Contract sprayers and mid-sized farms treat small, steep or wet fields that a tractor can't enter. They need a battery-powered four-rotor crop spraying drone that two people unload from a pickup, fill by hand from cans and fly from the field's edge. Farm-machinery dealers sell it from a catalogue and repair it themselves, so worn or broken pieces must come off with hand tools.

Dealers already stock the battery and its chargers. The pack is 68.4 V, 30 Ah and 13.3 kg. Its lower body is 116 × 236 mm and 291 mm deep, under a wider head whose plug faces down. It must change without tools.

The pilot sets the droplet size from the remote control. The machine works in dust and crop chemicals at 0 to 40 °C and is hosed down every evening.

The maker has a general metalworking and plastics shop, assembles electronics, and uses outside foundries, forges, moulders, composite suppliers, finishers and industrial catalogues.

| Need | Target or limit |
|---|---|
| Liquid carried | 50 L, 50 kg |
| Flying time on one charge, starting full | 0.15 h |
| Electrical power, hovering full | 13.7 kW |
| Mass, empty with battery | 55 kg at most |
| Folded, in plan | within 1,600 × 1,300 mm |
| Top of the filler above ground | 800 mm at most |
| Spray rate | up to 10 L/min |
| Volume | 300 a year |
| Parts and assembly, without battery | 7,000 euros |

**Design reasoning**

**What the rotors must lift**

At the mass limit the full machine is 105 kg, or 1,030 N. It also needs thrust to climb and to stop in gusts, so I ask for 425 N from each rotor: 4 × 425 = 1,700 N, or 1.65 times that weight. The 425 N is also the load case for arms, hinges and frame. My own mass budget is 47.4 kg empty, so a full hover takes 97.4 × 9.81 / 4 = 239 N a rotor.

**Power decides the propeller**

The ideal power of a 1,240 mm propeller at 239 N is 239^1.5 / √(2 × 1.225 × 1.21) = 2.15 kW, so four need 8.6 kW. At 70% efficiency that is 12.3 kW at the shafts. Propellers of 1,000 mm would be handier, but they need 1.24 times as much, 15.2 kW, which is over the limit before any motor loss. I take 1,240 mm. Front and rear rotors stand 1,365 mm apart, which leaves 125 mm between tips.

I estimate 13.5 N m at 2,160 rpm in the hover and 24 N m at 2,850 rpm at full thrust. A direct-drive outrunner rated at 14 N m, with 26 N m for seconds, covers both without a gearbox. At 55 rpm/V it gives 0.174 N m/A, so hover takes 78 A of its 82 A. That margin is thin, on an estimated torque. The lid's 16 vanes therefore draw air up through the coils; if a full hover at 40 °C still overheats them in test, the motor must grow.

**A tank sunk into the frame**

The tank is about 500 mm deep. Standing on the deck, it would put the filler above 1,000 mm. I sink it between two rails and hang its rim on four load cells, which also weigh the liquid. The cap then tops out near 700 mm.

The liquid acts 55 mm ahead of the middle and the battery 206 mm behind it: 50 × 55 = 2,750 against 13.3 × 206 = 2,740 kg mm. If the rest of the machine balances about its middle, the four rotors share the full load evenly. As the tank empties, the balance moves back by up to 58 mm and the rear rotors carry about 54%.

The battery slides straight down between two acetal guides onto a floating socket, and a sprung catch holds it.

**Four corners take the bending**

Rails and beams are one 25 × 60 × 2 mm box tube in 6063-T6. One rotor bends a rail by at most 425 N × 682 mm = 290 N m. At a section with 12 mm holes top and bottom (3,410 mm³) that is 85 N/mm², about half of yield. A beam sees 425 N × 796 mm = 338 N m at its own, smaller holes (4,080 mm³), or 83 N/mm². Fatigue at the holes and hard landings are still to be worked out. Welded joints would soften the tube right where the arms load it, so milled 6061 blocks plug into the tube ends and are screwed there. Cables pass between their prongs.

**Arms that pass each other**

Open, the machine spans about 2.9 × 2.6 m, so the arms must fold. Each is 737 mm long, but the hinges on one side are only 544 mm apart. Arms folding level would collide. I tilt the front hinges by 9° and the rear ones by 12°, so that front arms fold upward, rear arms downward, and they cross beside the rail. Springy TPU clips hold them. With the blades swung back, the folded machine covers about 1,430 × 1,080 mm.

The arm is a 50 × 46 mm carbon tube. Where it leaves its sleeve, 425 N × 641 mm = 272 N m gives 78 N/mm². An aluminium tube of that section weighs 603 g against 350 g. The extra kilogram over four arms costs about 0.2 kW in the hover, which I don't have.

At the hinge, 425 N × 737 mm = 313 N m. If the bushes carried all of it, with their middles 27 mm apart, each would take 11.6 kN, or 88 N/mm² on 12 × 11 mm. That calls for a hardened 12 mm pin and steel-backed bushes.

A cam lever draws the joint shut past centre. Seven disc springs, closed by 0.6 mm at 2.5 kN/mm, keep 1.5 kN on it. Acting 68.5 mm from the pin, they hold the arm against 139 N sideways at the rotor. On the front arms the hinge's tilt turns 425 N × sin 9° = 66 N of the lift that way, and the motor's 26 N m can add 35 N, so the joint stays shut until wear slackens the springs by 0.16 mm; how soon that happens has to be tested. A sprung catch keeps the lever down, and a Hall switch reports it shut.

**Blades too thick to mould in one shot**

The blades are solid and 11 mm thick inboard; I estimate them free of flutter to 3,300 rpm, still to be tested. Hand-laid carbon would be lighter, but 2,400 blades a year don't fit the cost aim. I mould them in PA6-GF30. Our moulding is limited to 4.5 mm walls, so a core about 4.2 mm thick is moulded first and the blade over it. Just past the core's end a short stretch of blade is still up to 5.4 mm thick, which has to be tried in the mould. Each root pivots on one M8 bolt, with a wave washer for friction.

**Droplets from a disc**

Pressure nozzles tie droplet size to flow and orifice. An 88 mm spinning disc ties it to speed, which the remote can set. One disc hangs under each rear pod. Two 8 L/min diaphragm pumps on the tank's front feed them. The disc motor sits in an aluminium housing that sheds its heat.

**Cables through a folding joint**

Hover draws 13,700 / 68.4 = 200 A. A distribution board in the tail splits it into four 8 mm² pairs. Those for the front arms run forward inside the rails. All four bend round the hinge pin in a rounded throat, and lie in three loose turns in the arm tube that pay out when the arm folds. Each speed controller sits under the downwash in a finned case on a rubber mat.

Each controller limits its own current, but that doesn't stop a chafed lead from shorting and burning. So each pair has a 125 A fuse, screwed to the distribution board. Full thrust is 24 N m at 2,850 rpm, or 7.16 kW; at 90% that draws 7,960 / 68.4 = 116 A, which the fuse carries. From a spent battery, a tenth lower, it is 129 A, to be checked on the fuse's time curve. A short at the battery's 600 A warms a lead at 20 °C by about 28 K a second, and the fuse blows within one.

**Making 300 a year**

- The tank is rotomoulded HDPE with a 4 mm wall; a blow mould would not pay back at 300. Its feet and necks are welded in.
- Blocks, hinge forks, sleeves and cases are milled. Clamps, radar saddles and nozzle housings are sawn from extrusions, since a die gives each its outline.
- Decks and trays are laser-cut sheet. The hoods are moulded ASA, 2.5 mm thick.
- The skids are bent 28 × 1.5 mm tube, tied by two braces.
- Stators, magnet rings, pumps, radios, sensors, carbon tubes, disc springs and wave washers are bought.

**Building and repairing it**

The frame comes first, then trays, guides, decks and electronics. Arms are built on the bench and pinned on. The tank drops in from above, followed by pumps, landing gear, hoods, propellers and battery. A hood comes off with four screws; the front one's camera and antenna leads are then disconnected. An arm comes off once its hinge pin is out and its lines are undone: ring lugs for power, plugs for the other leads and, at the rear, a hose clip.

**Check against the brief**

| Target | Verdict |
|---|---|
| 50 L, 50 kg | The tank holds about 55 L to the brim. Lift to be tested: the rotors are asked for 1,700 N against 955 N |
| 0.15 h | To be tested. A constant full hover uses the whole 2.05 kWh; a 9-minute flight that sprays the tank empty in the first 5 minutes needs about 1.1 kWh |
| 13.7 kW | Not met yet. 12.3 kW at the shafts needs 90% from motors and controllers, with no reserve; the longer feet and plugs still to be added cost about 0.2 kW a kilogram. That takes it over the limit, so the propellers must grow into the gap between tips, and the power then be tested |
| 55 kg | Met by the mass budget, 47.4 kg |
| Unloaded by two people | 17 kg each with the battery out; grips and lift to be tried |
| Folded size | Met, about 1,430 × 1,080 mm within 1,600 × 1,300 mm |
| Filler height | Met, about 700 mm of 800 mm |
| 10 L/min | Pumps give 16 L/min; droplets at 5 L/min a disc to be tested |
| Droplet size from the remote | Provided by disc speed; range to be tested |
| Battery change without tools | Met: a thumb frees the catch |
| Repair with hand tools | Partly missed: arms, blades, pumps, skids and hoods unscrew, but a speed controller's leads are soldered and sealed; they need sealed plugs instead, which take room in the pod |
| Hosing, chemicals, 0 to 40 °C | To be tested; the distribution board lies bare under the rear hood and first needs a sealed cover |
| 300 a year | Processes chosen for it |
| Cost | Not costed; to be priced against 7,000 euros before release. The rotomoulded tank, moulded blades and extruded clamps serve it |

These weak spots stay open until what stands beside them is done:

- Four rotors can't fly on after one fails. The flight controller must therefore keep the machine over a mapped field empty of people, and further from the pilot, and from any road, path or yard beside the field, than it can travel while falling, a distance still to be worked out.
- The motors are open: the bearings have only their own seals, and the windings need varnish, which the motor's specification doesn't name yet. If they fail in hosing and dust tests, they need shaft seals too.
- Arms must be folded one side at a time, front arm first. With only both front arms folded, the empty machine is close to tipping backward; with only both rear arms folded and the battery out, it tips forward. The skids' feet must reach further forward and backward, so that it stands however it is folded, battery in or out; the length, and the room it leaves for the folded rear arms' spray discs, have to be worked out.

The model below has neither the longer feet nor the controller's plugs yet; both hold up its release, and so do the larger propellers, the board's cover, the motors' protection and the distance that the flight controller must keep.

design.py (build123d, millimetres) builds the pieces and their assembly, and ends with product, the parts list, where each made piece names the folder of its shop programs. Its other words: bodies: what moves as one, the first standing still; joins: how the copies of a body hold; joints: a tree, each at 0 in the pose drawn; stops: copies that meet at the end of a range; springs: their two ends; cables: drawn only; order: each copy with the way it comes from, and how far; show: about six seconds of the product at work; carries: the load of its use; yearly: how many are made in a year; spec: the ratings, loads, sizes and flows of such a product; drives: what moves each axis; tools: tool points with their payload; balances: it walks, flies, swims or balances. Part 1 of 5:

FILE: design.py
"""Four-rotor crop sprayer, 50 L. The nose points to -x, the left side to -y."""

from functools import cache
from math import acos, asin, atan2, cos, degrees, hypot, radians, sin, tan

from build123d import *


# Screw holes
CLEAR = {3: 3.4, 4: 4.5, 5: 5.5, 6: 6.6, 8: 9}
PITCH = {3: 0.5, 4: 0.7, 5: 0.8, 6: 1, 8: 1.25, 10: 1.5}
LEAD_IN = 0.5

# Frame: two rails and two beams of one box tube, on four corner blocks
FRAME_Z = 486
BOX_W, BOX_H, BOX_WALL = 25, 60, 2
RAIL_Y, RAIL_END = 200, 232
BEAM_X, BEAM_END = 280, 122
PRONG_W, PRONG_H, PRONG_L, PRONG_GAP = 20.7, 55.7, 40, 36
PRONG_SCREWS, PRONG_SCREW_Z = (10, 30), 23
CORNER_BACK, CORNER_WALL, CORNER_R = 313, 12, 8.5
CORNER_LAND, LAND_NOTCH, LAND_R = 2, 6, 2.2  # inside the rail, where the cables pass, the block's wall ends in a land
DECK_T, TRAY_T, TRAY_BEND_R, TRAY_FLANGE, TRAY_FLANGE_Y = 3, 2, 2, 24, 122
DECK_Z, TRAY_Z = FRAME_Z + BOX_H / 2, FRAME_Z - BOX_H / 2 - TRAY_T
DECK_TOP, TRAY_TOP = DECK_Z + DECK_T, TRAY_Z + TRAY_T
FRONT_PLATE_X, REAR_PLATE_X = 267, 134
RAIL_PLATE_SCREWS = (150, 180)
RIVET_D, RIVET_HEAD, RIVET_L = 6, 7, 9  # flush M4 rivet nuts in the tubes' walls
POST_D, POST_SPIGOT = 12, 9
LOAD_CELL_XS, LOAD_CELL_Y, LOAD_CELL_T, LOAD_CELL_H, LOAD_CELL_SCREWS, LOAD_CELL_LEAD, CELL_GAP = (-158, 70), 196, 4.5, 6, 40, 38, 0.5
RAIL_WAYS = (-200, 150)  # where cables and hoses leave a rail for an arm
WAY_HOLE, HOSE_HOLE, WIRE_HOLE = 28, 16, 12  # each takes a grommet
CLINCH_D = 5.4  # hole for a self-clinching nut M4

# Arms
ARM_ANGLE, ARM_LENGTH = 58, 737
HINGE_XY = (292, 218)
HINGE_ROLL = {-1: 9, 1: 12}  # the front arms fold upward and the rear ones downward, so that they cross
TUBE_D, TUBE_BORE, TUBE_START, TUBE_PAST = 50, 46, 26, 30
PIN_Y, PIN_D, PIN_THREAD, BUSH_D, BUSH_L, BUSH_FLANGE = 24, 12, 10, 14, 11, 20
ROOT_BACK, ROOT_FLOOR, ROOT_FRONT, ROOT_Y, ROOT_H, EAR_R = -30, -17, 12, -32, 58, 12
ROOT_SCREWS = [(y, z) for y in (-20, 20) for z in (-10, 10)]
CABLE_WAY, WAY_CHAMFER, THROAT_D, THROAT_R = 24, 1, 20, 22  # the harness bends round the pin in the throat
TONGUE_H, KNUCKLE_R, HEEL_Y = 38, 11, 8
EAR_GAP = TONGUE_H + 2.2
SLEEVE_D, SLEEVE_START, SLEEVE_END = 60, 22, 96
SLIT, SLIT_START, PINCH_START, PINCH_Y, PINCH_OUT, PINCH_XS = 3, 50, 60, -34.5, -39.5, (68, 88)
SLEEVE_PIN_X, SLEEVE_PIN_SEAT, SLEEVE_PIN_SPOT = 40, 29, 10  # two screws reach through the tube's wall: they set the rotor upright, and keep the tube in
SENSOR_X, SENSOR_Z, SENSOR_D, SENSOR_L, MAGNET_H = 78, 5.7, 5, 17, 2  # a Hall switch in the sleeve's rib sees the shut lever

# Arm latch: a link swings into the sleeve's fork, and a cam lever draws it past centre against disc springs, to about 1.5 kN; a sprung catch keeps the lever down
LATCH_Y, LUG_OUT, LUG_H, LUG_SLOT, LUG_FACE = -44.5, -51.5, 20, 8, 35
LINK_PIN, LINK_EYE, LINK_W, LINK_L, LINK_THREAD = 6, 14, 7, 35, 18  # DIN 444 B, M6 x 35
LINK_X, LINK_PIN_BORE = ROOT_BACK + LINK_EYE / 2 + 0.2, LINK_PIN - 0.02
CAM_R, CAM_THROW, CAM_PAST, BARREL_D, LEVER_H, LEVER_L, LEVER_BACK = 9.5, 4, 0.6, 10, 18, 100, -3.5
BARREL_X, LEVER_STOP = LUG_FACE + CAM_R + CAM_THROW, 3.05
CUP_START, CUP_L, CUP_D, CUP_BORE, CUP_FLOOR, CUP_THREAD, CUP_PITCH, CUP_TAP = 9, 33, 19, 15, 3, 16, 1, 7
DISCS, DISCS_FREE, DISCS_FITTED = 7, 14, 13.4  # DIN 6796 M6 in series, 2.5 kN a mm
ROD_START, ROD_PLUG, ROD_FLANGE, ROD_PITCH, ROD_THREAD = CUP_START + CUP_L, 6, 2, 0.75, 14
ROD_L = BARREL_X + 3 - LINK_X - ROD_START
LINK_SWING, LEVER_SWING, LINK_END, LEVER_END = 16, 60, {-1: 16, 1: 22}, 75  # to free the arm, and as far as they go
CATCH_AT, CATCH_W, CATCH_PIN, CATCH_SWING, CATCH_FLOOR, CATCH_PAD = (46, 0.5), 5.8, 3, 20, 1.5, 18  # from the barrel nut
CATCH_SPRING, CATCH_SPRING_AT = dict(wire=0.5, outer=4.5, active_coils=7, free_length=13.5, fitted_length=10), (-9, 3)
NOTCH_YS, NOTCH_DEEP = (-36.5, -30.5), 2.5  # in the end of the sleeve's rib, for the catch
CLIP_X, CLIP_W, CLIP_WALL, CLIP_MOUTH, CLIP_SCREW_Z = 143, 20, 8, 40, 19  # in TPU of 74 Shore D, a clip holds about 50 N

# Pod: x runs outward along the tube from the motor's axis, z up from the tube's axis
CLAMP_D, CLAMP_TOP, CLAMP_LEDGE, CLAMP_FOOT, CLAMP_EARS, CLAMP_SLIT = 58, 29, (28, 16), -41, 20, 2
CLAMP_PINCH_Z, CLAMP_SCREW_Y = -34.5, 22
MOTOR_CLAMP, MOTOR_CLAMP_PINCH, MOTOR_CLAMP_SCREWS = (-52, TUBE_PAST), (-42, 20), (-42, 23)
POD_PIN_X, POD_PIN_SEAT, POD_PIN_SPOT = -44, 28.5, 8  # two screws reach through the tube's wall, as at its root
SEAM_XS, SEAM_D, SEAM_DEEP, SEAM_ARC, FLUTE_W, FLUTE_Y = (-30, 10), 2, 0.6, (-45, 28), 8, 27.3
ESC_CLAMP, ESC_CLAMP_PINCH, ESC_CLAMP_SCREWS = (-202, -162), (-192, -172), (-182,)
POD_T, POD_HOLE, POD_WINDOW = 5, 30, ((-16.5, 16.5), (20, 39))  # the motor draws its air through the windows
POD_TOP = CLAMP_TOP + POD_T
ESC_X, ESC_W, ESC_H = (-212, -70), 62, 29
ESC_FINS, ESC_FIN_PITCH, ESC_FIN_GAP, ESC_FIN_DEPTH, ESC_FIRST_FIN = 10, 7, 4, 8, -156
ESC_EAR_XS, ESC_EAR_Y, ESC_EAR_T = (-195, -141, -87), 34.5, 5
ESC_SCREWS = [(x, side * ESC_EAR_Y) for x in ESC_EAR_XS for side in (-1, 1)]
ESC_LIP, MAT_T, MAT_SET, MAT_PLAY, MAT_HOLE = 1.5, 1, 0.8, 0.5, 19  # the case seats on its lip, and squeezes a rubber mat by a fifth
ESC_BOARD, ESC_BOARD_X, ESC_BOARD_Z, BOARD_T, BOARD_R = (128, 50), -143, 40, 2, 3
ESC_POSTS = [(-60.5, 8.25), (-8, 20.5), (60, 20.5)]
ESC_BOARD_SCREWS = [(x, side * y) for x, y in ESC_POSTS for side in (-1, 1)]
ESC_PADS = {"minus": (-2, -5.5), "plus": (-2, 5.5), "signal": (-8.5, 0), "lamp": (4.5, 0)}
ESC_PHASE_X, ESC_PHASE_PITCH, ESC_LEAD_PITCH, ESC_FET_XS, ESC_FET_H, GAP_PAD_T = 26.5, 16.2, 5.2, (13, 21, 31.5, 39.5), 0.7, 1
ESC_CAP_X, ESC_CAP_L, ESC_CAP_D, ESC_CAP_PITCH, CAP_PAD_T = -37.5, 37, 16, 16.5, 1.5  # three capacitors lie along the board
POD_CABLE_X, POD_CABLE_D, HOSE_X, HOSE_D = -145, 20, -148, 10
LAMP_END, LAMP_SPIGOT, LAMP_ROOM, LAMP_GROMMET_X, LAMP_SCREW_X = 52, 14, 40, 40, 23
LENS_D, LENS_H, LENS_WALL, LENS_SEAT, LENS_FLUTES = 50, 20, 2, 4, 20

# Motor: an outrunner with a 124 x 24 stator, 36 slots and 42 magnets
BELL_D, BELL_Z, LID_Z, LID_TOP, RING_BORE, RING_SCREW_R, RING_SCREWS = 144, 44, 77, 85, 132, 69, 8
VANES, VANE_START, VANE_W, VANE_H = 16, 39, (3, 8), 4.5  # the lid is a fan: it draws air up through the coils, and throws it out under its rim
STATOR_D, STATOR_BORE, STATOR_Z, STATOR_H, SLOTS, POLES = 124, 84, 48, 24, 36, 42
BASE_D, BASE_T, BASE_SHOULDER, BASE_TOWER, BASE_WELL, BASE_SCREW = 126, 6, 90, 41, 78, 34
BASE_TOP = STATOR_Z + STATOR_H
SHAFT_D, SHAFT_SEAT, SHAFT_HEAD = 15, 19, 24
JOURNAL_D, PRESS_D = SHAFT_D - 0.01, SHAFT_SEAT + 0.04
BEARING_D, BEARING_W, BEARING_ZS = 32, 9, (38, 63)  # 6002-2RS
LID_BOSS, LID_BOSS_Z = 58, 73

PROP_R, PIVOT_R, BLADE_Z, BLADE_ROOT_R, BLADE_ROOT_T = 620, 48, 107, 23, 12
WASHER_D, WASHER_T, SPACER_D, YOKE_R, YOKE_T, YOKE_DISH = 32, 1.5, 12, 18, 7, 1
BLADE_PLAY, WAVE_BORE, WAVE_D, WAVE_DEEP = 0.15, 19, 25, 2.6  # the yoke seats on the sleeves, and a multi-turn wave washer in its groove gives each blade 0.25 N m of friction
HUB_FLANGE_T, HUB_SCREWS = 6, [(x, y) for x in (-13, 13) for y in (-19, 19)]
HUB_SEAT, YOKE_Z = BLADE_Z - BLADE_ROOT_T / 2 - WASHER_T, BLADE_Z + BLADE_ROOT_T / 2 + WASHER_T + BLADE_PLAY
BLADE_FOLD = (118, 122.2)  # how far a blade folds backward and forward
BLADE_ROWS = [(12, 17, -17.5, 11, 0, 0, 9), (24, 20, -23, 11, 0, 0, 8), (38, 20, -28, 11, 7, 1.6, 5), (70, 22, -39, 11, 18, 3.2, 1.8), (102, 25, -46, 11, 20, 3.4, 1),
              (190, 29, -42, 10.4, 18, 3.2, 1), (310, 29, -32, 9, 14, 2.3, 1), (430, 26, -22, 7, 11.5, 1.6, 1), (520, 21, -15, 4.6, 10, 1, 1),
              (PROP_R - PIVOT_R, 12, -11, 2.6, 9.5, 0.5, 1)]
# A core of the same nylon is moulded first and the blade over it, so that neither shot is over 4.5 mm thick
CORE_T, CORE_EDGE, CORE_EYE_R, CORE_EYE_T, BLADE_SKIN = 4.2, 1, 20, 4.5, 2
# distance from the pivot, and where the core begins and ends as parts of the chord; then the same for the pips that hold it in the second mould
CORE_ROWS = [(12, 0.09, 0.91), (38, 0.06, 0.92), (70, 0.045, 0.8), (102, 0.04, 0.76), (310, 0.045, 0.7), (430, 0.06, 0.6), (500, 0.14, 0.42)]
CORE_PIPS, PIP_D = [(110, 0.15), (110, 0.6), (230, 0.15), (230, 0.6), (350, 0.3), (470, 0.28)], 3

# Nozzle, in the pod's coordinates
STALK_X, NOZZLE_X, STALK_SCREWS = -8, 42, (-17, 1)
STALK_ROWS = [(-76, -6, 24, 23), (-135, 20.5, 40, 32), (-195, 43.5, 49, 43)]  # z, x, length, width
NOZZLE_FILLET = 1.2  # in the inside corners of stalk and housing
STALK_WALL, NOZZLE_FLANGE, NOZZLE_EAR, NOZZLE_Z = 2.5, 58, 31, -195
NOZZLE_D, NOZZLE_END, SPINNER_D, SPINNER_L, SPINNER_SHAFT, SPINNER_FLAT = 40, -238, 35, 34, 5, 2.1
NOZZLE_FLANGE_T, NOZZLE_RIBS, NOZZLE_RIB_D, NOZZLE_RIB_H, NOZZLE_BOSS, FEED_BOSS = 4, 5, 5, 2, 8.5, 11
NOZZLE_BLEND = 6.5  # where ribs and bosses run into the housing's wall
DISC_D, DISC_Z, DISC_GROOVES = 88, -256, 48

# Landing gear
SKID_D, SKID_WALL, FOOT_D, FOOT_L = 28, 1.5, 38, 86
SKID_BEND_R = 63
LEG_XY, LEG_SPLAY = (282, 160), 11
KNEE_Z, ARCH_Z, HEEL_X, TOE_X, ARCH_X = 150, 104, 316, 172, 106
SOCKET_D, SOCKET_H, SOCKET_T, SOCKET_SCREW, SOCKET_FLOOR, SOCKET_PIN_Z = 43, 44, 7, 20, 8, -30
SOCKET_BORE = SKID_D + 0.4  # room for the leg's powder coat
BRACE_D, BRACE_WALL, BRACE_Z, BRACE_GRIP = 20, 1.5, 212, (18, 55)
TEE_D, TEE_H, TEE_STUB = 36, 44, 28
RADAR, RADAR_SCREW_Y, SADDLE_X = (76, 84, 22), 22, 17

# Tank: corners of its facets on the right side, inside the edge radius
TANK_R, TANK_WALL = 14, 4
TANK_FOOT_D, TANK_FOOT_T, TANK_FOOT_HOLE, TANK_PAD = 16, 2, 11, (12, 203, 6)  # each foot is welded into a flat pad of the rim
INSERT_D, INSERT_L = 6, 7  # M5
TANK_SEAT = DECK_Z + LOAD_CELL_H + TANK_FOOT_T
TANK_WIDEST = TANK_SEAT + TANK_R
TANK_CROWN = [(-254, 100, TANK_WIDEST), (-178, 196, TANK_WIDEST), (92, 196, TANK_WIDEST), (118, 160, TANK_WIDEST), (-253, 99, 550), (-160, 188, 607),
              (-182, 120, 603), (-20, 189, 634), (78, 190, 624), (115, 150, 620), (84, 148, 653)]
TANK_BELLY = [(-241, 100, 560), (-180, 168, 560), (86, 168, 560), (115, 130, 560), (-235, 98, 220), (-177, 162, 220), (83, 162, 220), (109, 127, 220),
              (-170, 42, 186), (-60, 42, 186)]
TANK_PANEL_XS, TANK_PANEL = (-135, 25), (42, 171, 320)
TANK_GRIP = (-104, 30, 12)
FILLER_AT, FILLER_TILT, VENT_AT, BOSS_FLANK = (-69, -137, 656), 12, (-67, 90, 647), 22
SUMP_Z = TANK_BELLY[-1][2] - TANK_R
OUTLET_AT, LEVEL_AT, LEVEL_D, LEVEL_HOLE, LEVEL_LIP = (-135, 0, SUMP_Z), (-78, 0, SUMP_Z), 14, 20, 2
FILLER_OPENING = 86
FILLER = dict(thread=116, pitch=3, bore=100, flange=122, high=24, cap=132, flutes=14)
SMALL = dict(thread=52, pitch=3, bore=40, flange=60, high=20, cap=66, flutes=10)
NECK_FLANGE_T, GASKET_T, GASKET_SET, CAP_T, CAP_BAR = 4, 2, 1.7, 4, (24, 5)
PUMP_PLATE, PUMP_PLATE_Z, PUMP_BOSSES, PUMP_BOSS_H = (260, 124), 305, [(x, y) for x in (-62, 62) for y in (-52, 52)], 14
PUMP_BARBS, PUMP_BARB_END, METER_BARB, FILTER_BARB = (14, -5), -84, (22, 42, 20), (-44, 9, 37)  # each barb is drawn with the end of its 6 x 10 hose on it
PUMP_XS, PUMP_OFF, PUMP_SCREWS, METER_X, METER_SCREWS = (26, 98), 32, (-14, 14), -66, (-30, 30)

# Hoods: corners of their facets, x counted away from the middle
HOOD_R, HOOD_WALL, HOOD_RIM, HOOD_TOP, HOOD_LEAN, HOOD_NOTCH_Z = 12, 2.5, 448, 570, 3, 530
NOSE_X, TAIL_X, BAND_Y, BAND_OUT, BAND_UP = 408, 378, 42, 14, 9
HOOD_FILLET = 1.5  # in the inside corners
HOOD_SCREW_YS, HOOD_SCREW_Z = (-100, 100), 468
BROW_Y, BROW_UP, BROW_LOW, CHANNEL_Y, CHANNEL_Z = 120, 3, 485, 50, 558  # the front hood's raised panel, and the rear hood's sunken middle
DIMPLE_XS, DIMPLE_Y, DIMPLE_Z, DIMPLE_R = (284, 300), 178, 560, 4
CAMERA_Z, CAMERA_SCREWS, WHIP_Z, ANTENNA_XY, ANTENNA_D, ANTENNA_H, SMA_D = 508, (-28, 28), 495, (292, 158), 22, 50, 6.35
POST_H = HOOD_TOP - DECK_TOP

# Battery, 18S 30 Ah, and the boxes under the hoods
BATTERY_X, BATTERY_Y, BATTERY_Z, BATTERY_HEAD_Y = (148, 264), 118, (228, 584), 131
BAY_X, BATTERY_R, BATTERY_FOOT, GROOVE_ZS, GROOVE_DEEP = sum(BATTERY_X) / 2, 9, 6, (548, 560), 5
GUIDE_PLAY, GUIDE_LEG, GUIDE_WALL, GUIDE_TIP, GUIDE_FLARE, GUIDE_BLOCK, GUIDE_SCREW = 0.5, 2.8, 6, 104, 5, (25, 143), (16.5, 137.5)  # a guide on each side, from deck to tray
HOOK_AT, HOOK_W, HOOK_PIN, HOOK_SWING, HOOK_TAIL = (130, 492), 16, 5, 6, 33  # the battery's catch, in the right guide
HOOK_SPRING, HOOK_SPRING_AT = dict(wire=1, outer=8, active_coils=5, free_length=19, fitted_length=14), (-8.5, -23)
PLUG_X, PLUG_Y, PLUG_TOP, PLUG_SCREW_Y, PLUG_PIN_Y, TONGUE_END = (272, 304), 38, 548, 47, 34.5, 308
POWER_BOARD, POWER_BOARD_T, POWER_BOARD_X, POWER_BOARD_UP = (64, 190), 2.4, 329, 8
BATTERY_PADS, ARM_PADS, ARM_PAD_XS = (12, 14), 72, (-21, -7, 7, 21)  # x and y of the battery's pads; y and x of the arms' terminals
BATTERY_WIRE, ARM_WIRE = 8.2, 4.2  # holes for 35 and 8 mm2
TERMINAL_W, TERMINAL_H, TERMINAL_PITCH, TERMINAL_HOLE = 10, 6.5, 4.435, 1.85  # nine solder pins
RING_LUG_T, RING_LUG_L, RING_LUG_D = 1.5, 19, 6.6
FUSE_YS, FUSE_PITCH, FUSE_L, FUSE_W, FUSE_T = (26.5, 39.5), 30, 41, 12, 1.2  # two on each side of the battery's pads, one for each arm
POWER_PLUGS = {"battery data": (-16, 0), "left arm": (-20, -50), "right arm": (-20, 50), "left lock": (-7, -50), "right lock": (-7, 50), "avionics": (9, -54), "spray": (9, 54),
               "trunk": (23, -50), "radar": (23, 50)}
POWER_BOARD_SCREWS = [(x, y) for x in (-26, 26) for y in (-89, 0, 89)]
BOX_X, PORT_OUT, PORT_Z, PORT_ROW = -342, 6, 7.5, 9
# length, width, height, sockets in a row, rows, fins, and the place of each box
BOXES = {"Flight controller": (46, 78, 24, 6, 1, 12, (0, DECK_TOP)), "RTK receiver": (46, 66, 20, 3, 1, 0, (84, DECK_TOP)), "Radio": (46, 62, 18, 4, 1, 8, (-84, DECK_TOP)),
         "Power module": (46, 56, 18, 3, 1, 7, (-76, TRAY_TOP)), "CAN hub": (46, 66, 34, 5, 3, 0, (-2, TRAY_TOP)), "Spray driver": (46, 70, 22, 6, 1, 9, (78, TRAY_TOP))}

CUT = Mode.SUBTRACT
LOW = (Align.CENTER, Align.CENTER, Align.MIN)


def rod(d, z0, z1, mode=Mode.ADD):
    with Locations((0, 0, min(z0, z1))):
        Cylinder(d / 2, abs(z1 - z0), align=LOW, mode=mode)


def cone(d0, z0, d1, z1, mode=Mode.ADD):
    with Locations((0, 0, z0)):
        Cone(d0 / 2, d1 / 2, z1 - z0, align=LOW, mode=mode)


def holes(places, d, z0, z1, plane=Plane.XY):
    with Locations(plane), Locations(*places):
        rod(d, z0, z1, CUT)


def block(xs, ys, zs, mode=Mode.ADD):
    with Locations((sum(xs) / 2, sum(ys) / 2, sum(zs) / 2)):
        Box(*(abs(b - a) for a, b in (xs, ys, zs)), mode=mode)


def outline(corners):
    """A flat face through corners (x, y) or (x, y, radius)."""
    edges, ends = [], []
    for before, corner, after in zip([corners[-1], *corners], corners, [*corners[1:], corners[0]]):
        at = Vector(corner[:2])
        if len(corner) == 2:
            ends.append((at, at))
            continue
        back, on = (Vector(before[:2]) - at).normalized(), (Vector(after[:2]) - at).normalized()
        half = acos(back.dot(on)) / 2
        ends.append((at + back * corner[2] / tan(half), at + on * corner[2] / tan(half)))
        edges.append(Edge.make_three_point_arc(ends[-1][0], at + (back + on).normalized() * corner[2] * (1 / sin(half) - 1), ends[-1][1]))
    edges += [Edge.make_line(a[1], b[0]) for a, b in zip(ends, [*ends[1:], ends[0]]) if (a[1] - b[0]).length > 1e-6]
    return Face(Wire(edges))


def rounded(xs, ys, r):
    return [(xs[0], ys[0], r), (xs[1], ys[0], r), (xs[1], ys[1], r), (xs[0], ys[1], r)]


def both_sides(corners):
    return [*corners, *((c[0], -c[1], *c[2:]) for c in corners[::-1])]


def prism(corners, z0, z1, plane=Plane.XY, mode=Mode.ADD):
    extrude(plane.offset(z0) * outline(corners), z1 - z0, plane.z_dir, mode=mode)


def prism_solid(corners, z0, z1, plane):
    return Solid.extrude(plane.offset(z0) * outline(corners), plane.z_dir * (z1 - z0))


def tapered(low, z0, high, z1, plane=Plane.XY):
    return Solid.make_loft([(plane.offset(z) * outline(c)).outer_wire() for c, z in ((low, z0), (high, z1))], ruled=True)


def turned(corners, mode=Mode.ADD):
    """Revolves corners (diameter, z) or (diameter, z, radius) about z."""
    revolve(Plane.XZ * outline([(c[0] / 2, *c[1:]) for c in corners]), Axis.Z, mode=mode)


def polar(r, angle):
    return r * cos(radians(angle)), r * sin(radians(angle))


def circle_of(r, count, start=0):
    return [polar(r, start + 360 * k / count) for k in range(count)]


def hull(corners, r):
    """The convex body on these corners, grown by r."""
    with BuildPart() as p:
        ConvexPolyhedron(corners)
    return p.part.solid().offset_3d([], r)


def faceted(corners, r):
    """The same, on these corners and their mirror images in y."""
    return hull([(x, side * y, z) for x, y, z in corners for side in (1, -1)], r)


def seat(body, start, way):
    """Where a line from outside meets a body: z is the face's normal, y points up."""
    point, normal = min(body.find_intersection_points(Axis(start, way)), key=lambda hit: (hit[0] - Vector(start)).length)
    return Plane(point, x_dir=Vector(0, 0, 1).cross(normal), z_dir=normal).location


def smooth(rows, xs):
    """Rows at xs, on curves that pass through the given rows without overshoot."""
    rates = [[(v - u) / (b[0] - a[0]) for u, v in zip(a, b)] for a, b in zip(rows, rows[1:])]
    slopes = [rates[0], *([2 * p * q / (p + q) if p * q > 0 else 0 for p, q in zip(a, b)] for a, b in zip(rates, rates[1:])), rates[-1]]
    out = []
    for x in xs:
        k = max(i for i, row in enumerate(rows[:-1]) if row[0] <= x)
        h = rows[k + 1][0] - rows[k][0]
        t = (x - rows[k][0]) / h
        out.append([(1 + 2 * t) * (1 - t) ** 2 * a + t * (1 - t) ** 2 * h * p + t * t * (3 - 2 * t) * b + t * t * (t - 1) * h * q
                    for a, b, p, q in zip(rows[k], rows[k + 1], slopes[k], slopes[k + 1])])
    return out


def facing(at, way):
    return Plane(at, z_dir=way).location


ACROSS = Plane(origin=(0, 0, 0), x_dir=(0, 0, 1), z_dir=(0, 1, 0))  # places are (z, x), depth is y

# Places of the links. Arms are listed front left, front right, rear left, rear right.
CORNERS = [(-1, -1), (-1, 1), (1, -1), (1, 1)]
ARM_NAMES = ["front left", "front right", "rear left", "rear right"]
ROTOR_POSE, BLADE_POSE = [-32.5, 35.5, 30.5, -30], [(0, 0), (2, -1.5), (-1, 1.5), (6, -5.5)]


def hinge_plane(sx, sy, z=FRAME_Z):
    """x along the open arm, y toward the side that it folds to, z along the pin."""
    c, s = polar(1, ARM_ANGLE)
    along = Vector(sx * c, sy * s, 0)
    side = Vector(-sx * s, sy * c, 0) * cos(radians(HINGE_ROLL[sx])) + Vector(0, 0, -sx) * sin(radians(HINGE_ROLL[sx]))
    return Plane((sx * HINGE_XY[0], sy * HINGE_XY[1], z), x_dir=along, z_dir=along.cross(side))


FOLDS = [round(degrees(atan2(sin(radians(ARM_ANGLE)), -cos(radians(ARM_ANGLE)) * cos(radians(HINGE_ROLL[sx])))), 1) for sx, _ in CORNERS]  # until the arm lies along the rail
HINGES = [hinge_plane(*corner).location for corner in CORNERS]
PODS = [Plane(p.origin + p.x_dir * ARM_LENGTH, x_dir=p.x_dir, z_dir=(0, 0, 1)).location for p in (hinge_plane(*corner) for corner in CORNERS)]
ROTORS = [Pos(pod.position) * Rot(0, 0, turn) for pod, turn in zip(PODS, ROTOR_POSE)]
PIVOTS = [rotor * Rot(0, 0, 180 * k) * Pos(PIVOT_R, 0, BLADE_Z) for rotor in ROTORS for k in (0, 1)]
BLADES = [pivot * Rot(0, 0, BLADE_POSE[k // 2][k % 2]) for k, pivot in enumerate(PIVOTS)]
NOZZLES = [pod * Pos(NOZZLE_X, 0, 0) for pod in PODS[2:]]
CORNER_PLACES = [Pos(0, 0, FRAME_Z) * turn for turn in (Rot(0, 0, 180), Rot(0, 180, 0), Rot(180, 0, 0), Rot(0, 0, 0))]
ENDS = [Rot(0, 0, 180), Rot(0, 0, 0)]
FILLER_PLACE, VENT_PLACE, OUTLET_PLACE = Pos(FILLER_AT) * Rot(FILLER_TILT, 0, 0), Pos(VENT_AT), Pos(OUTLET_AT) * Rot(180, 0, 0)


def folded_tube(k):
    """Where the folded tube of arm k passes its clip: how far out from the rail, and how far above or below it."""
    tube = Plane(HINGES[k] * Pos(0, PIN_Y) * Rot(0, 0, FOLDS[k]) * Pos(0, -PIN_Y))
    at = tube.origin + tube.x_dir * ((-CORNERS[k][0] * CLIP_X - tube.origin.X) / tube.x_dir.X)
    return abs(at.Y) - RAIL_Y - BOX_W / 2, -abs(at.Z - FRAME_Z)


def on_hinge_face(x, back=0):
    """The point at x of the upright face that the rear right hinge is screwed to."""
    c, s = polar(1, ARM_ANGLE)
    return x, HINGE_XY[1] + (ROOT_BACK - back - (x - HINGE_XY[0]) * c) / s


def leg_point(z):
    out = (TRAY_Z - z) * tan(radians(LEG_SPLAY))
    return Vector(LEG_XY[0] + out, LEG_XY[1] + out, z)


def at_corner(point, sx, sy):
    return Vector(sx * point.X, sy * point.Y, point.Z)


LEG_WAY = (leg_point(0) - leg_point(1)).normalized()
SOCKET_HOLES = [(LEG_XY[0] + k * SOCKET_SCREW, LEG_XY[1] - k * SOCKET_SCREW) for k in (-1, 1)]
POST_XY = SOCKET_HOLES[1]
SOCKET_PLACES = [Plane((sx * LEG_XY[0], sy * LEG_XY[1], TRAY_Z), x_dir=(sx, sy, 0), z_dir=(0, 0, 1)).location for sx, sy in CORNERS]
SOCKET_TILT = degrees(acos(-LEG_WAY.Z))
SOCKET_AXIS = Rot(0, -SOCKET_TILT, 0)
TEE_PLACES = [Plane(at_corner(leg_point(BRACE_Z), sx, sy), x_dir=Vector(0, -sy, 0) + at_corner(LEG_WAY, sx, sy) * LEG_WAY.Y, z_dir=-at_corner(LEG_WAY, sx, sy)).location for sx, sy in CORNERS]
TEE_AXIS = Rot(0, 90 - degrees(asin(LEG_WAY.Y)), 0)
BRACE_X, BRACE_END = leg_point(BRACE_Z).X, leg_point(BRACE_Z).Y - BRACE_GRIP[0]
BRACE_PLACES = [end * Pos(BRACE_X, 0, BRACE_Z) for end in ENDS]


# ---- Tank ----

def creases(body, hollow, angle):
    """The edges of a body where its faces meet at more than an angle: the hollow ones, or those that stand out."""
    faces = {}
    for face in body.faces():
        for edge in face.edges():
            faces.setdefault(edge, []).append(face)
    normals = {edge: [face.normal_at(edge @ 0.5) for face in pair] for edge, pair in faces.items() if len(pair) == 2}
    return [edge for edge, (a, b) in normals.items() if a.get_angle(b) > angle and body.solid().is_inside(edge @ 0.5 + (a - b).normalized() * 0.3) == hollow]


@cache
def tank_body(inset=0.0):
    r = TANK_R - inset
    half, y, low = TANK_PANEL
    x0, x1, high = TANK_GRIP
    crown, belly = faceted(TANK_CROWN, r), faceted(TANK_BELLY, r)
    panel = faceted([(-half, y, 560), (half, y, 560), (12 - half, y - 4, low), (half - 12, y - 4, low)], r - 1)
    pad = faceted([(side * TANK_PAD[0], TANK_PAD[1], TANK_SEAT + TANK_PAD[2] + up) for side in (1, -1) for up in (0, 8)], TANK_PAD[2] - inset)
    roof = TANK_SEAT + high + inset
    grip = [(x0 - 12 - inset, TANK_SEAT - 8), (x1 + 12 + inset, TANK_SEAT - 8), (x1 + inset / 2, roof, 8 + inset), (x0 - inset / 2, roof, 8 + inset)]
    with BuildPart() as p:
        add(crown)
        for side in (1, -1):
            prism(grip, side * 150, side * 230, Plane.XZ, CUT)
        fillet([edge for edge in creases(p.part, False, 3) if abs(edge.center().Y) > 152], 6 - inset)
        add(belly)
        with Locations(*[(x, 0) for x in TANK_PANEL_XS]):
            add(panel)
        if inset:
            fillet([edge for edge in creases(p.part, True, 70) if edge.center().Z > FRAME_Z], inset)
        with Locations(*[(x, 0) for x in LOAD_CELL_XS]):
            add(pad)
        for place, neck, deep in ((FILLER_PLACE, FILLER, 45), (VENT_PLACE, SMALL, 30)):
            top = neck["flange"] / 2 + 1 - inset / cos(radians(BOSS_FLANK))
            with Locations(place * Pos(0, 0, -deep)):
                Cone(top + deep * tan(radians(BOSS_FLANK)), top + inset * tan(radians(BOSS_FLANK)), deep - inset, align=LOW)
    return p.part


TANK_FEET = [Pos(x, side * LOAD_CELL_Y, TANK_SEAT) * Rot(180, 0, 0) for side in (-1, 1) for x in LOAD_CELL_XS]
TANK_OPENINGS = [(FILLER_PLACE, FILLER_OPENING), (VENT_PLACE, SMALL["bore"]), (OUTLET_PLACE, SMALL["bore"]), (Pos(LEVEL_AT) * Rot(180, 0, 0), LEVEL_HOLE),
                 *((at, TANK_FOOT_HOLE) for at in TANK_FEET)]


def make_tank():
    outside, room = tank_body(), tank_body(TANK_WALL)
    with BuildPart() as p:
        add(outside)
        add(room, mode=CUT)
        for place, d in TANK_OPENINGS:
            holes([place], d, -TANK_WALL - 1, 1)
    return p.part


def neck_profile(thread, pitch, bore, flange, high, **_):
    relief, root = NECK_FLANGE_T + 1.5 * pitch, thread - 1.3 * pitch
    return [(bore, 0), (flange, 0), (flange, NECK_FLANGE_T), (root, NECK_FLANGE_T), (root, relief), (thread, relief), (thread, high - 2), (thread - 4, high), (bore, high)]


def make_filler_neck():
    with BuildPart() as p:
        turned(neck_profile(**FILLER))
        rod(FILLER["bore"] + 5, FILLER["high"] - 2, FILLER["high"], CUT)  # seat of the strainer
    return p.part


def make_small_neck():
    with BuildPart() as p:
        turned(neck_profile(**SMALL))
    return p.part


CAP_RIM, CAP_FLUTE_R, CAP_FLUTE_DEEP, BREATHER_D = NECK_FLANGE_T + 1.5, 8, 2.5, 10


def cap_levels(neck):
    """A cap's ceiling and top, above the seat of its neck."""
    return neck["high"] + GASKET_SET, neck["high"] + GASKET_SET + CAP_T


BREATHER_Z = cap_levels(FILLER)[1] + CAP_BAR[1]


def cap_blank(neck, bar):
    ceiling, top = cap_levels(neck)
    relief = ceiling - 1.5 * neck["pitch"]
    turned([(neck["thread"], CAP_RIM), (neck["cap"], CAP_RIM), (neck["cap"], top - 3), (neck["cap"] - 6, top), *([(neck["cap"] - 14, top), (neck["cap"] - 24, top + bar)] if bar else []),
            (0, top + bar), (0, ceiling), (neck["thread"] + 1, ceiling), (neck["thread"] + 1, relief), (neck["thread"], relief)])
    holes(circle_of(neck["cap"] / 2 + CAP_FLUTE_R - CAP_FLUTE_DEEP, neck["flutes"]), 2 * CAP_FLUTE_R, CAP_RIM + 5, top)


def make_filler_cap():
    wide, high = CAP_BAR
    top = cap_levels(FILLER)[1]
    with BuildPart() as p:
        cap_blank(FILLER, high)
        for side in (1, -1):
            block((-70, 70), (side * wide / 2, side * 70), (top, top + high), CUT)
        rod(BREATHER_D, 0, top + high, CUT)
    return p.part


def make_small_cap():
    with BuildPart() as p:
        cap_blank(SMALL, 0)
    return p.part


def ring(bore, d, z0, z1):
    with BuildPart() as p:
        rod(d, z0, z1)
        rod(bore, z0, z1, CUT)
    return p.part


def make_filler_gasket():
    return ring(FILLER["bore"] + 1, FILLER["thread"] - 1, 0, GASKET_T)


def make_small_gasket():
    return ring(SMALL["bore"] + 1, SMALL["thread"] - 1, 0, GASKET_T)


def make_breather():
    with BuildPart() as p:
        turned([(0, -8), (BREATHER_D, -8), (BREATHER_D, 0), (17, 0), (17, 2), (13, 3.5), (0, 3.5)])
    return p.part


def make_strainer():
    bore = FILLER["bore"]
    with BuildPart() as p:
        turned([(0, -110), (66, -110), (FILLER_OPENING - 2, -20), (bore - 2, -2), (bore + 4.5, -2), (bore + 4.5, 0), (bore - 3, 0), (FILLER_OPENING - 4, -19.5), (64, -109), (0, -109)])
    return p.part


def make_outlet_filter():
    ceiling = cap_levels(SMALL)[0]
    with BuildPart() as p:
        turned([(SMALL["thread"], 8), (62, 8), (62, 26), (44, 30), (44, 48, 4), (0, 48), (0, 44), (38, 44), (38, ceiling), (SMALL["thread"], ceiling)])
        with Locations(Plane.YZ), Locations(*[(side * FILTER_BARB[1], FILTER_BARB[2]) for side in (1, -1)]):
            rod(HOSE_D, FILTER_BARB[0], -18)
            rod(6, FILTER_BARB[0], -10, CUT)
    return p.part


def make_level_switch():
    with BuildPart() as p:
        turned([(0, -46), (12, -46), (12, -24), (7, -24), (7, -11), (LEVEL_D - 1, -11), (LEVEL_D + 1, -8.2), (LEVEL_D, -8.2), (LEVEL_D, 0), (24, 0), (24, 5), (10, 5), (10, 12), (0, 12)])
    return p.part


def make_level_seal():
    bore, d = LEVEL_D - 0.5, LEVEL_HOLE + 0.5
    with BuildPart() as p:
        turned([(bore, -6), (d - 1, -6), (d + 1.5, -TANK_WALL - 0.2), (d, -TANK_WALL - 0.2), (d, 0), (d + 6, 0), (d + 6, LEVEL_LIP), (bore, LEVEL_LIP)])
    return p.part


INSERT_DEEP = INSERT_L + 1.5


def make_tank_boss():
    with BuildPart() as p:
        turned([(0, 0), (22, 0), (22, 3), (14, 6), (14, PUMP_BOSS_H), (0, PUMP_BOSS_H)])
        rod(INSERT_D, PUMP_BOSS_H - INSERT_DEEP, PUMP_BOSS_H, CUT)
    return p.part


def make_tank_foot():
    """Spin-welded into the rim; its hole is blind, so the tank stays tight."""
    top = TANK_FOOT_T - INSERT_DEEP - 2.5
    with BuildPart() as p:
        turned([(0, top), (TANK_FOOT_HOLE - 1, top), (TANK_FOOT_HOLE, top + LEAD_IN), (TANK_FOOT_HOLE, 0), (TANK_FOOT_D, 0), (TANK_FOOT_D, TANK_FOOT_T), (0, TANK_FOOT_T)])
        rod(INSERT_D, TANK_FOOT_T - INSERT_DEEP, TANK_FOOT_T, CUT)
    return p.part


PUMP_HOLES = [(x, y) for x in PUMP_XS for y in PUMP_SCREWS]
METER_HOLES = [(METER_X + x, 5) for x in METER_SCREWS]


def make_pump_plate():
    w, h = PUMP_PLATE[0] / 2, PUMP_PLATE[1] / 2
    with BuildPart() as p:
        prism([(-w + 14, -20, 8), (-78, -h, 8), (78, -h, 8), (w - 10, -24, 8), (w - 10, 24, 8), (78, h, 8), (-78, h, 8), (-w + 14, 28, 8)], 0, TRAY_T)
        for xs, ys in (((-24, 12), (-48, 48)), ((42, 82), (-34, 34)), ((-84, -36), (-38, -8))):
            prism(rounded(xs, ys, 8), 0, TRAY_T, mode=CUT)
        holes(PUMP_BOSSES, CLEAR[5], 0, TRAY_T)
        holes(PUMP_HOLES + METER_HOLES, CLEAR[4], 0, TRAY_T)
    return p.part


def make_pump():
    """Diaphragm pump: valve head, crankcase with its foot, and the motor's stator. z is its shaft."""
    with BuildPart() as p:
        turned([(0, -66), (50, -66), (60, -58), (60, -30), (52, -30), (52, 22), (40, 22), (40, 48), (8.1, 48), (8.1, 10), (0, 10)])
        prism(rounded((-28, 28), (-28, 28), 9), -36, -26)
        block((-14, 14), (20, PUMP_OFF), (-22, 22))
        with Locations(*[(0, y) for y in PUMP_BARBS]):
            rod(HOSE_D, PUMP_BARB_END, -66)
        holes([(0, z) for z in PUMP_SCREWS], 4, -PUMP_OFF, 9 - PUMP_OFF, Plane.XZ)
    return p.part


def make_pump_rotor():
    with BuildPart() as p:
        turned([(0, 10), (8, 10), (8, 50), (41, 50), (41, 24), (50, 24), (50, 51), (44, 55), (0, 55)])
        holes(circle_of(13, 5), 8, 50, 55)
    return p.part


def make_hose_clamp():  # drawn without its tabs
    return ring(HOSE_D, HOSE_D + 1.4, -3, 3)


def make_flowmeter():
    with BuildPart() as p:
        prism(rounded((-46, 46), (-24, 24), 7), 0, 34)
        with Locations((-22, 0), (22, 0)):
            rod(34, 34, 42)
        with Locations(Plane.XZ), Locations(*[(side * METER_BARB[0], METER_BARB[2]) for side in (1, -1)]):
            rod(HOSE_D, -METER_BARB[1], METER_BARB[1])
        holes([(x, 0) for x in METER_SCREWS], 4, 0, 9)
    return p.part


# ---- Hoods ----

def hood_face(tip, z):
    """x of the outside of a hood's end face at height z."""
    return tip - (z - HOOD_RIM) * tan(radians(HOOD_LEAN))


@cache
def hood_body(tip, inset=0.0):
    def end(z):
        return hood_face(tip, z) - HOOD_R / cos(radians(HOOD_LEAN))

    def side(z):
        return 184 - (z - HOOD_RIM) * tan(radians(HOOD_LEAN))

    top, low, eave = HOOD_TOP - HOOD_R, HOOD_RIM - 20, HOOD_TOP - 30
    walls = [c for z in (low, eave) for c in ((215, side(z), z), (end(z) - 34, side(z), z), (end(z), side(z) - 32, z))]
    shell = faceted([*walls, (215, 168, top), (end(eave) - 42, 168, top), (end(eave) - 20, 143, top)], HOOD_R - inset)
    r, front = HOOD_R - inset, tip == NOSE_X
    crest = top + BAND_UP if front else CHANNEL_Z - HOOD_R - 2
    band = faceted([(225, BAND_Y + 5, low + 5), (end(low) + BAND_OUT, BAND_Y + 5, low + 5), (end(eave) + BAND_OUT, BAND_Y + 1, eave + (5 if front else -8)),
                    (end(eave) - (10 if front else 0), BAND_Y, crest), (228, BAND_Y, crest)], r)
    if front:
        brow = faceted([(end(BROW_LOW), BROW_Y + 3, BROW_LOW - 20), (end(eave) + BROW_UP - 1, BROW_Y + 1, eave + 1.5), (end(eave) - 18, BROW_Y, top + BROW_UP),
                        (end(eave) - 36, BROW_Y, top + BROW_UP), (end(eave) - 60, BROW_Y + 3, BROW_LOW - 20)], r)
        dimples = [hull([(x + (x - sum(DIMPLE_XS) / 2) * up / 400, sy * (y - up / 20), DIMPLE_Z + DIMPLE_R + up) for x in DIMPLE_XS for y in (DIMPLE_Y, 240) for up in (0, 40)], DIMPLE_R + inset)
                   for sy in (1, -1)]
        body = shell.fuse(brow, band).cut(*dimples)
    else:
        channel = faceted([(x, CHANNEL_Y - 4 + up, CHANNEL_Z + 8 + up) for x in (150, 450) for up in (0, 30)], 8 + inset)
        body = (shell - channel).fuse(band)
    with BuildPart() as p:
        add(body)
        block((240, 500), (-250, 250), (HOOD_RIM - 8, HOOD_TOP + 20), Mode.INTERSECT)
        fillet([edge for edge in creases(p.part, True, 15) if abs(edge.center().Y) < BAND_Y + 1.5 * HOOD_R], HOOD_FILLET + inset)
        if inset:  # on the inside, round the dimples and the channel
            fillet([edge for edge in creases(p.part, False, 15) if edge.center().X > 250 and edge.center().Z > HOOD_NOTCH_Z], HOOD_FILLET)
    return p.part


def hood(tip, edge, notch):
    """A hood's shell, open below, along the edge that faces the tank or battery, and round the hinges."""
    outside, room = hood_body(tip), hood_body(tip, HOOD_WALL)
    lean = 140 * tan(radians(HOOD_LEAN))
    opening = [both_sides([(150, 230), *((x + out, y + out / 2) for x, y in edge)]) for out in (lean, 0)]
    with BuildPart() as p:
        add(outside)
        add(room, mode=CUT)
        block((100, 500), (-250, 250), (300, HOOD_RIM), CUT)
        add(tapered(opening[0], HOOD_RIM - 1, opening[1], HOOD_RIM + 139), mode=CUT)
        for side in (1, -1):
            prism([(200, HOOD_RIM - 1), (notch + 4, HOOD_RIM - 1), (notch - 2, HOOD_NOTCH_Z - 22, 10), (notch - 24, HOOD_NOTCH_Z, 10), (200, HOOD_NOTCH_Z)], side * 165, side * 230, Plane.XZ, CUT)
        holes([(POST_XY[0], side * POST_XY[1]) for side in (1, -1)], POST_SPIGOT + 0.4, HOOD_TOP - HOOD_WALL - 1, HOOD_TOP + 1)
    return p.part


@cache
def hood_screw_seats(tip):
    return [seat(hood_body(tip), (600, y, HOOD_SCREW_Z), (-1, 0, 0)) for y in HOOD_SCREW_YS]


CAMERA_SEAT = seat(hood_body(NOSE_X), (600, 0, CAMERA_Z), (-1, 0, 0))
WHIP_SEATS = [seat(hood_body(NOSE_X), (NOSE_X - 21, side * 300, WHIP_Z), (0, -side, 0)) for side in (1, -1)]
ANTENNA_SEATS = [Pos(ANTENNA_XY[0], side * ANTENNA_XY[1], HOOD_TOP) for side in (1, -1)]
SMA_HOLE, LEAD_HOLE = 6.5, 8


@cache
def front_hood_moulding():
    return hood(NOSE_X, [(248, 230), (248, 146), (274, 110)], 352)


@cache
def rear_hood_moulding():
    return hood(TAIL_X, [(268, 230), (268, 78), (TONGUE_END + 6, 62)], 345)


def make_front_hood():
    moulding = front_hood_moulding()
    with BuildPart() as p:
        add(moulding)
        holes(hood_screw_seats(NOSE_X), CLEAR[4], -4, 1)
        holes([CAMERA_SEAT * Pos(x, 0) for x in CAMERA_SCREWS], CLEAR[3], -4, 1)
        holes([CAMERA_SEAT], LEAD_HOLE, -4, 1)
        holes(WHIP_SEATS + ANTENNA_SEATS, SMA_HOLE, -4, 1)
    return p.part


def make_rear_hood():
    moulding = rear_hood_moulding()
    with BuildPart() as p:
        add(moulding)
        holes(hood_screw_seats(TAIL_X), CLEAR[4], -4, 1)
    return p.part


def make_camera():
    with BuildPart() as p:
        prism(rounded((-48, 48), (-17, 17), 13), 0, 24)
        fillet(p.edges().group_by(Axis.Z)[-1], 3)
        rod(22, 24, 30)
        rod(13, 27, 30, CUT)
        holes([(-32, 0), (32, 0)], 18, 21, 24)
        holes([(x, 0) for x in CAMERA_SCREWS], 3, 0, 8)
    return p.part


def make_camera_lamp():
    with BuildPart() as p:
        turned([(0, 0), (18, 0), (18, 3), (12, 5.5), (0, 6)])
    return p.part


def make_rtk_antenna():
    """On an SMA bulkhead, so that it comes off with the hood."""
    with BuildPart() as p:
        turned([(0, -10), (SMA_D, -10), (SMA_D, 0), (ANTENNA_D + 2, 0), (ANTENNA_D + 2, 6), (ANTENNA_D, 8), (ANTENNA_D, ANTENNA_H, 3), (0, ANTENNA_H)])
    return p.part


def make_whip_antenna():
    """On an SMA bulkhead, with its elbow turned down."""
    with BuildPart() as p:
        turned([(0, -10), (SMA_D, -10), (SMA_D, 0), (11, 0), (11, 36, 3), (0, 36)])
        with Locations(Plane.XZ), Locations((0, 29, 0)):
            Cone(5, 3.5, 120, align=LOW)
    return p.part


def make_sma_nut():
    with BuildPart() as p:
        prism(circle_of(4.6, 6), 0, 2)
        rod(SMA_D, 0, 2, CUT)
    return p.part


POST_CROSS, TOMMY_D = 22, 3  # a cross hole for a tommy bar


def make_hood_post():
    """The hood lies on its shoulder, and its spigot takes the screw's load."""
    shoulder = POST_H - HOOD_WALL
    with BuildPart() as p:
        turned([(0, -12), (5, -12), (6, -11.5), (6, -2), (4.6, -2), (4.6, 0), (POST_D, 0), (POST_D, shoulder), (POST_SPIGOT, shoulder), (POST_SPIGOT, POST_H - LEAD_IN), (POST_SPIGOT - 1, POST_H),
                (6, POST_H), (6, POST_H - 13), (0, POST_H - 13)])
        holes([(0, POST_CROSS)], TOMMY_D, -POST_D, POST_D, Plane.XZ)
    return p.part


# ---- Battery and electrics ----

HANDLE_X, HANDLE_Y, HANDLE_Z = 238, 72, 604
PLUG_PINS = [(sum(PLUG_X) / 2, side * PLUG_PIN_Y, PLUG_TOP) for side in (1, -1)]

def make_battery():
    (x0, x1), (z0, z1) = BATTERY_X, BATTERY_Z
    with BuildPart() as p:
        prism(rounded((x0, x1), (-BATTERY_Y, BATTERY_Y), BATTERY_R), z0, DECK_TOP)
        chamfer(p.edges().group_by(Axis.Z)[0], BATTERY_FOOT)
        prism(rounded((x0 - 4, x1), (-BATTERY_HEAD_Y, BATTERY_HEAD_Y), 12), DECK_TOP, z1)
        chamfer(p.edges().group_by(Axis.Z)[-1], 5)
        prism([(x1 - 8, -PLUG_Y - 18), (TONGUE_END, -PLUG_Y - 8, 8), (TONGUE_END, PLUG_Y + 8, 8), (x1 - 8, PLUG_Y + 18)], PLUG_TOP, z1)
        for side in (1, -1):
            prism(rounded((HANDLE_X - 34, HANDLE_X + 16), (side * HANDLE_Y, side * (HANDLE_Y + 24)), 7), z1, HANDLE_Z + 4)
            prism(rounded((HANDLE_X - 8, HANDLE_X + 8), (side * (HANDLE_Y + 10), side * (HANDLE_Y + 16)), 2.5), HANDLE_Z - 4, HANDLE_Z + 4, mode=CUT)
            holes([(x, side * (BATTERY_HEAD_Y - 14)) for x in (x0 + 10, x1 - 14)], 10, z1 - 6, z1)  # recesses of the lid's screws
            block((x0 + 18, x1 - 18), (side * (BATTERY_HEAD_Y - GROOVE_DEEP), side * BATTERY_HEAD_Y), GROOVE_ZS, CUT)
            for xs in ((x0 + 14, x0 + 72), (x0 + 80, x1 - 14)):
                block(xs, (side * (BATTERY_Y - 3), side * BATTERY_Y), (z0 + 8, TRAY_Z - 10), CUT)
        with Locations((x0 + 18, 0)), GridLocations(11, 20, 2, 4):
            block((-3.5, 3.5), (-7, 7), (z1 - 3, z1), CUT)  # cooling slots
        holes([(x1 + 20, y) for y in (-30, -20, -10, 0)], 4, z1 - 1, z1)  # charge lamps
        holes([(x1 + 20, 22)], 14, z1 - 1, z1)  # main switch
        with Locations((sum(PLUG_X) / 2, 0)), GridLocations(1, 14, 1, 5):
            block((-9, 9), (-1.5, 1.5), (PLUG_TOP, PLUG_TOP + 18), CUT)  # contacts
        with Locations(*PLUG_PINS):
            rod(6.2, 0, 26, CUT)
            cone(9, 0, 6.2, 1.4, CUT)
    return p.part


def make_battery_handle():
    with BuildPart() as p:
        prism([(-HANDLE_Y, -10), (-45, -4, 40), (45, -4, 40), (HANDLE_Y, -10), (HANDLE_Y, 2), (45, 8, 40), (-45, 8, 40), (-HANDLE_Y, 2)], -12, 12, Plane.YZ)
        with Locations((0, 0, 8)), GridLocations(1, 9, 1, 9):
            Box(24, 3, 2, mode=CUT)
    return p.part


def make_battery_socket():
    """Its insert floats by 1 mm, and two pins draw it into line before the blades enter."""
    x = sum(PLUG_X) / 2
    with BuildPart() as p:
        prism(rounded(PLUG_X, (-PLUG_SCREW_Y - 7, PLUG_SCREW_Y + 7), 5), DECK_TOP, DECK_TOP + 5)
        prism(rounded(PLUG_X, (-PLUG_Y, PLUG_Y), 4), DECK_TOP, PLUG_TOP)
        with Locations((x, 0)), GridLocations(1, 14, 1, 5):
            block((-8.9, 8.9), (-1.45, 1.45), (PLUG_TOP, PLUG_TOP + 16))
        chamfer(p.edges().group_by(Axis.Z)[-1], 1)
        with Locations(*PLUG_PINS):
            rod(6, 0, 20)
            cone(6, 20, 2, 24)
        holes([(BEAM_X, -PLUG_SCREW_Y), (BEAM_X, PLUG_SCREW_Y)], CLEAR[4], DECK_TOP, DECK_TOP + 5)
    return p.part


GUIDE_H, GUIDE_X, GUIDE_Y = DECK_Z - TRAY_TOP, (BATTERY_X[1] - BATTERY_X[0]) / 2 + GUIDE_PLAY, BATTERY_Y + GUIDE_PLAY
GUIDE_BACK, GUIDE_SLOT, GUIDE_R, FLARE_H = GUIDE_Y + GUIDE_WALL, HOOK_W + 0.4, BATTERY_R + GUIDE_PLAY, GUIDE_FLARE / tan(radians(30))
GUIDE_HOLES, GUIDE_PILOT, HOOK_PIN_BORE = [(side * GUIDE_SCREW[0], GUIDE_SCREW[1]) for side in (-1, 1)], (3.4, 12), HOOK_PIN - 0.05


def guide_mouth(out):
    """The plan of a guide's flare, out from where it begins; the thin legs take less of it."""
    x = GUIDE_X + GUIDE_LEG - 0.5 - GUIDE_FLARE + out
    return rounded((-x, x), (0, GUIDE_Y + out), GUIDE_R + out)


def make_battery_guide():
    x, (half, out), pin_z = GUIDE_X + GUIDE_LEG, GUIDE_BLOCK, HOOK_AT[1] - TRAY_TOP
    side = [(x, GUIDE_TIP), (x, GUIDE_BACK, 3), (half, GUIDE_BACK, 8.5), (half, out, 3)]
    with BuildPart() as p:
        prism([*side, *((-c[0], *c[1:]) for c in side[::-1])], 0, GUIDE_H)
        prism(rounded((-GUIDE_X, GUIDE_X), (0, GUIDE_Y), GUIDE_R), 0, GUIDE_H, mode=CUT)
        add(tapered(guide_mouth(0), GUIDE_H - FLARE_H, guide_mouth(GUIDE_FLARE), GUIDE_H), mode=CUT)
        block((-GUIDE_SLOT / 2, GUIDE_SLOT / 2), (GUIDE_BACK, out), (0, GUIDE_H), CUT)
        holes([(pin_z + HOOK_SPRING_AT[1], 0)], HOOK_SPRING["outer"] + 0.5, HOOK_AT[0] + HOOK_SPRING_AT[0], GUIDE_BACK, ACROSS)
        holes([(HOOK_AT[0], pin_z)], HOOK_PIN_BORE, -x, x, Plane.YZ)
        for z in (0, GUIDE_H - GUIDE_PILOT[1]):
            holes(GUIDE_HOLES, GUIDE_PILOT[0], z, z + GUIDE_PILOT[1])
    return p.part


def make_battery_catch():
    """About its pin, x outward and y up. The battery's head pushes it aside, and it drops into the groove; a thumb on its tab frees it."""
    floor, head, hook = GUIDE_BACK - HOOK_AT[0], BATTERY_HEAD_Y - HOOK_AT[0], GROOVE_ZS[0] + 0.5 - HOOK_AT[1]
    toe = (floor + HOOK_TAIL * sin(radians(HOOK_SWING))) / cos(radians(HOOK_SWING))
    seat_x, seat_y, tip = HOOK_SPRING_AT[0] + HOOK_SPRING["fitted_length"], HOOK_SPRING_AT[1], head + 1 - GROOVE_DEEP
    with BuildPart() as p:
        prism([(toe, -HOOK_TAIL), (toe, seat_y - 6.5), (seat_x, seat_y - 6.5, 2.2), (seat_x, seat_y + 6, 2.2), (-3, -12, 2), (floor, 4), (floor, 13), (head + 3, 21, 3), (head + 3, hook, 2),
               (tip, hook), (tip, hook + 2), (head + 3, hook + 14.5, 10), (7, 82, 2), (12, 81, 2), (9, 66, 10), (9, 20), (10, -12), (10, -HOOK_TAIL, 2)], -HOOK_W / 2, HOOK_W / 2)
        rod(HOOK_PIN + 0.1, -HOOK_W / 2, HOOK_W / 2, CUT)
    return p.part


def coil(spring):
    return ring(spring["outer"] - 2 * spring["wire"], spring["outer"], 0, spring["fitted_length"])


def make_battery_spring():
    return coil(HOOK_SPRING)


def make_load_cell():
    """Its ends are screwed to the rail, and its middle, which is free of the rail, to the tank."""
    with BuildPart() as p:
        prism(rounded((-27, 27), (-10, 10), 4), 0, LOAD_CELL_T)
        block((-10, 10), (-10, 10), (LOAD_CELL_T, LOAD_CELL_H))
        block((-14, 14), (-10, 10), (0, CELL_GAP), CUT)
        holes([(-LOAD_CELL_SCREWS / 2, 0), (LOAD_CELL_SCREWS / 2, 0)], CLEAR[4], 0, 5)
        rod(CLEAR[5], 0, LOAD_CELL_H, CUT)
    return p.part


def make_terminal():  # drawn without its solder pins
    with BuildPart() as p:
        Box(TERMINAL_W, TERMINAL_W, TERMINAL_H, align=LOW)
        rod(5, 0, TERMINAL_H, CUT)
    return p.part


def make_fuse():
    with BuildPart() as p:
        prism(rounded((-FUSE_L / 2, FUSE_L / 2), (-FUSE_W / 2, FUSE_W / 2), 4), 0, FUSE_T)
        block((-9, 9), (-FUSE_W / 2, FUSE_W / 2), (0, 8))
        holes([(-FUSE_PITCH / 2, 0), (FUSE_PITCH / 2, 0)], 5.3, 0, FUSE_T)
    return p.part


def make_ring_lug():
    with BuildPart() as p:
        prism([(-5, -5, 4.9), (5, -5, 4.9), (5, 5), (2, 9), (-2, 9), (-5, 5)], 0, RING_LUG_T)
        with Locations(ACROSS), Locations((RING_LUG_D / 2 - 0.2, 0)):
            rod(RING_LUG_D, 8, RING_LUG_L)
        rod(5.3, 0, RING_LUG_T, CUT)
    return p.part


def port_places(name):
    """The middle of the floor of each of a box's sockets, row by row."""
    long, wide, _, count, rows, *_ = BOXES[name]
    return [(long / 2 + 2, (k - (count - 1) / 2) * (wide - 8) / count, PORT_Z + row * PORT_ROW) for row in range(rows) for k in range(count)]


def cased(name):
    """An electronics box, with sockets toward +x"""
    long, wide, high, _, _, fins, _ = BOXES[name]
    with BuildPart() as p:
        prism(rounded((-long / 2, long / 2), (-wide / 2, wide / 2), 4), 0, high)
        chamfer(p.edges().group_by(Axis.Z)[-1], 1.5)
        with Locations(*port_places(name)):
            block((-2, PORT_OUT - 2), (-4, 4), (-3.5, 3.5))
            block((0, PORT_OUT - 2), (-3, 3), (-2.6, 2.6), CUT)
        if fins:
            with Locations((0, 0, high)), GridLocations(1, (wide - 8) / fins, 1, fins):
                Box(long, 2.5, 8, mode=CUT)
    return p.part


def make_flight_controller():
    return cased("Flight controller")


def make_rtk_receiver():
    return cased("RTK receiver")


def make_radio():
    return cased("Radio")


def make_power_module():
    return cased("Power module")


def make_can_hub():
    return cased("CAN hub")


def make_spray_driver():
    return cased("Spray driver")


def board(size, thickness, screws, wires):
    with BuildPart() as p:
        prism(rounded((-size[0] / 2, size[0] / 2), (-size[1] / 2, size[1] / 2), BOARD_R), 0, thickness)
        for d, places in ((3.2, screws), *wires):
            holes(places, d, 0, thickness)
    return p.part
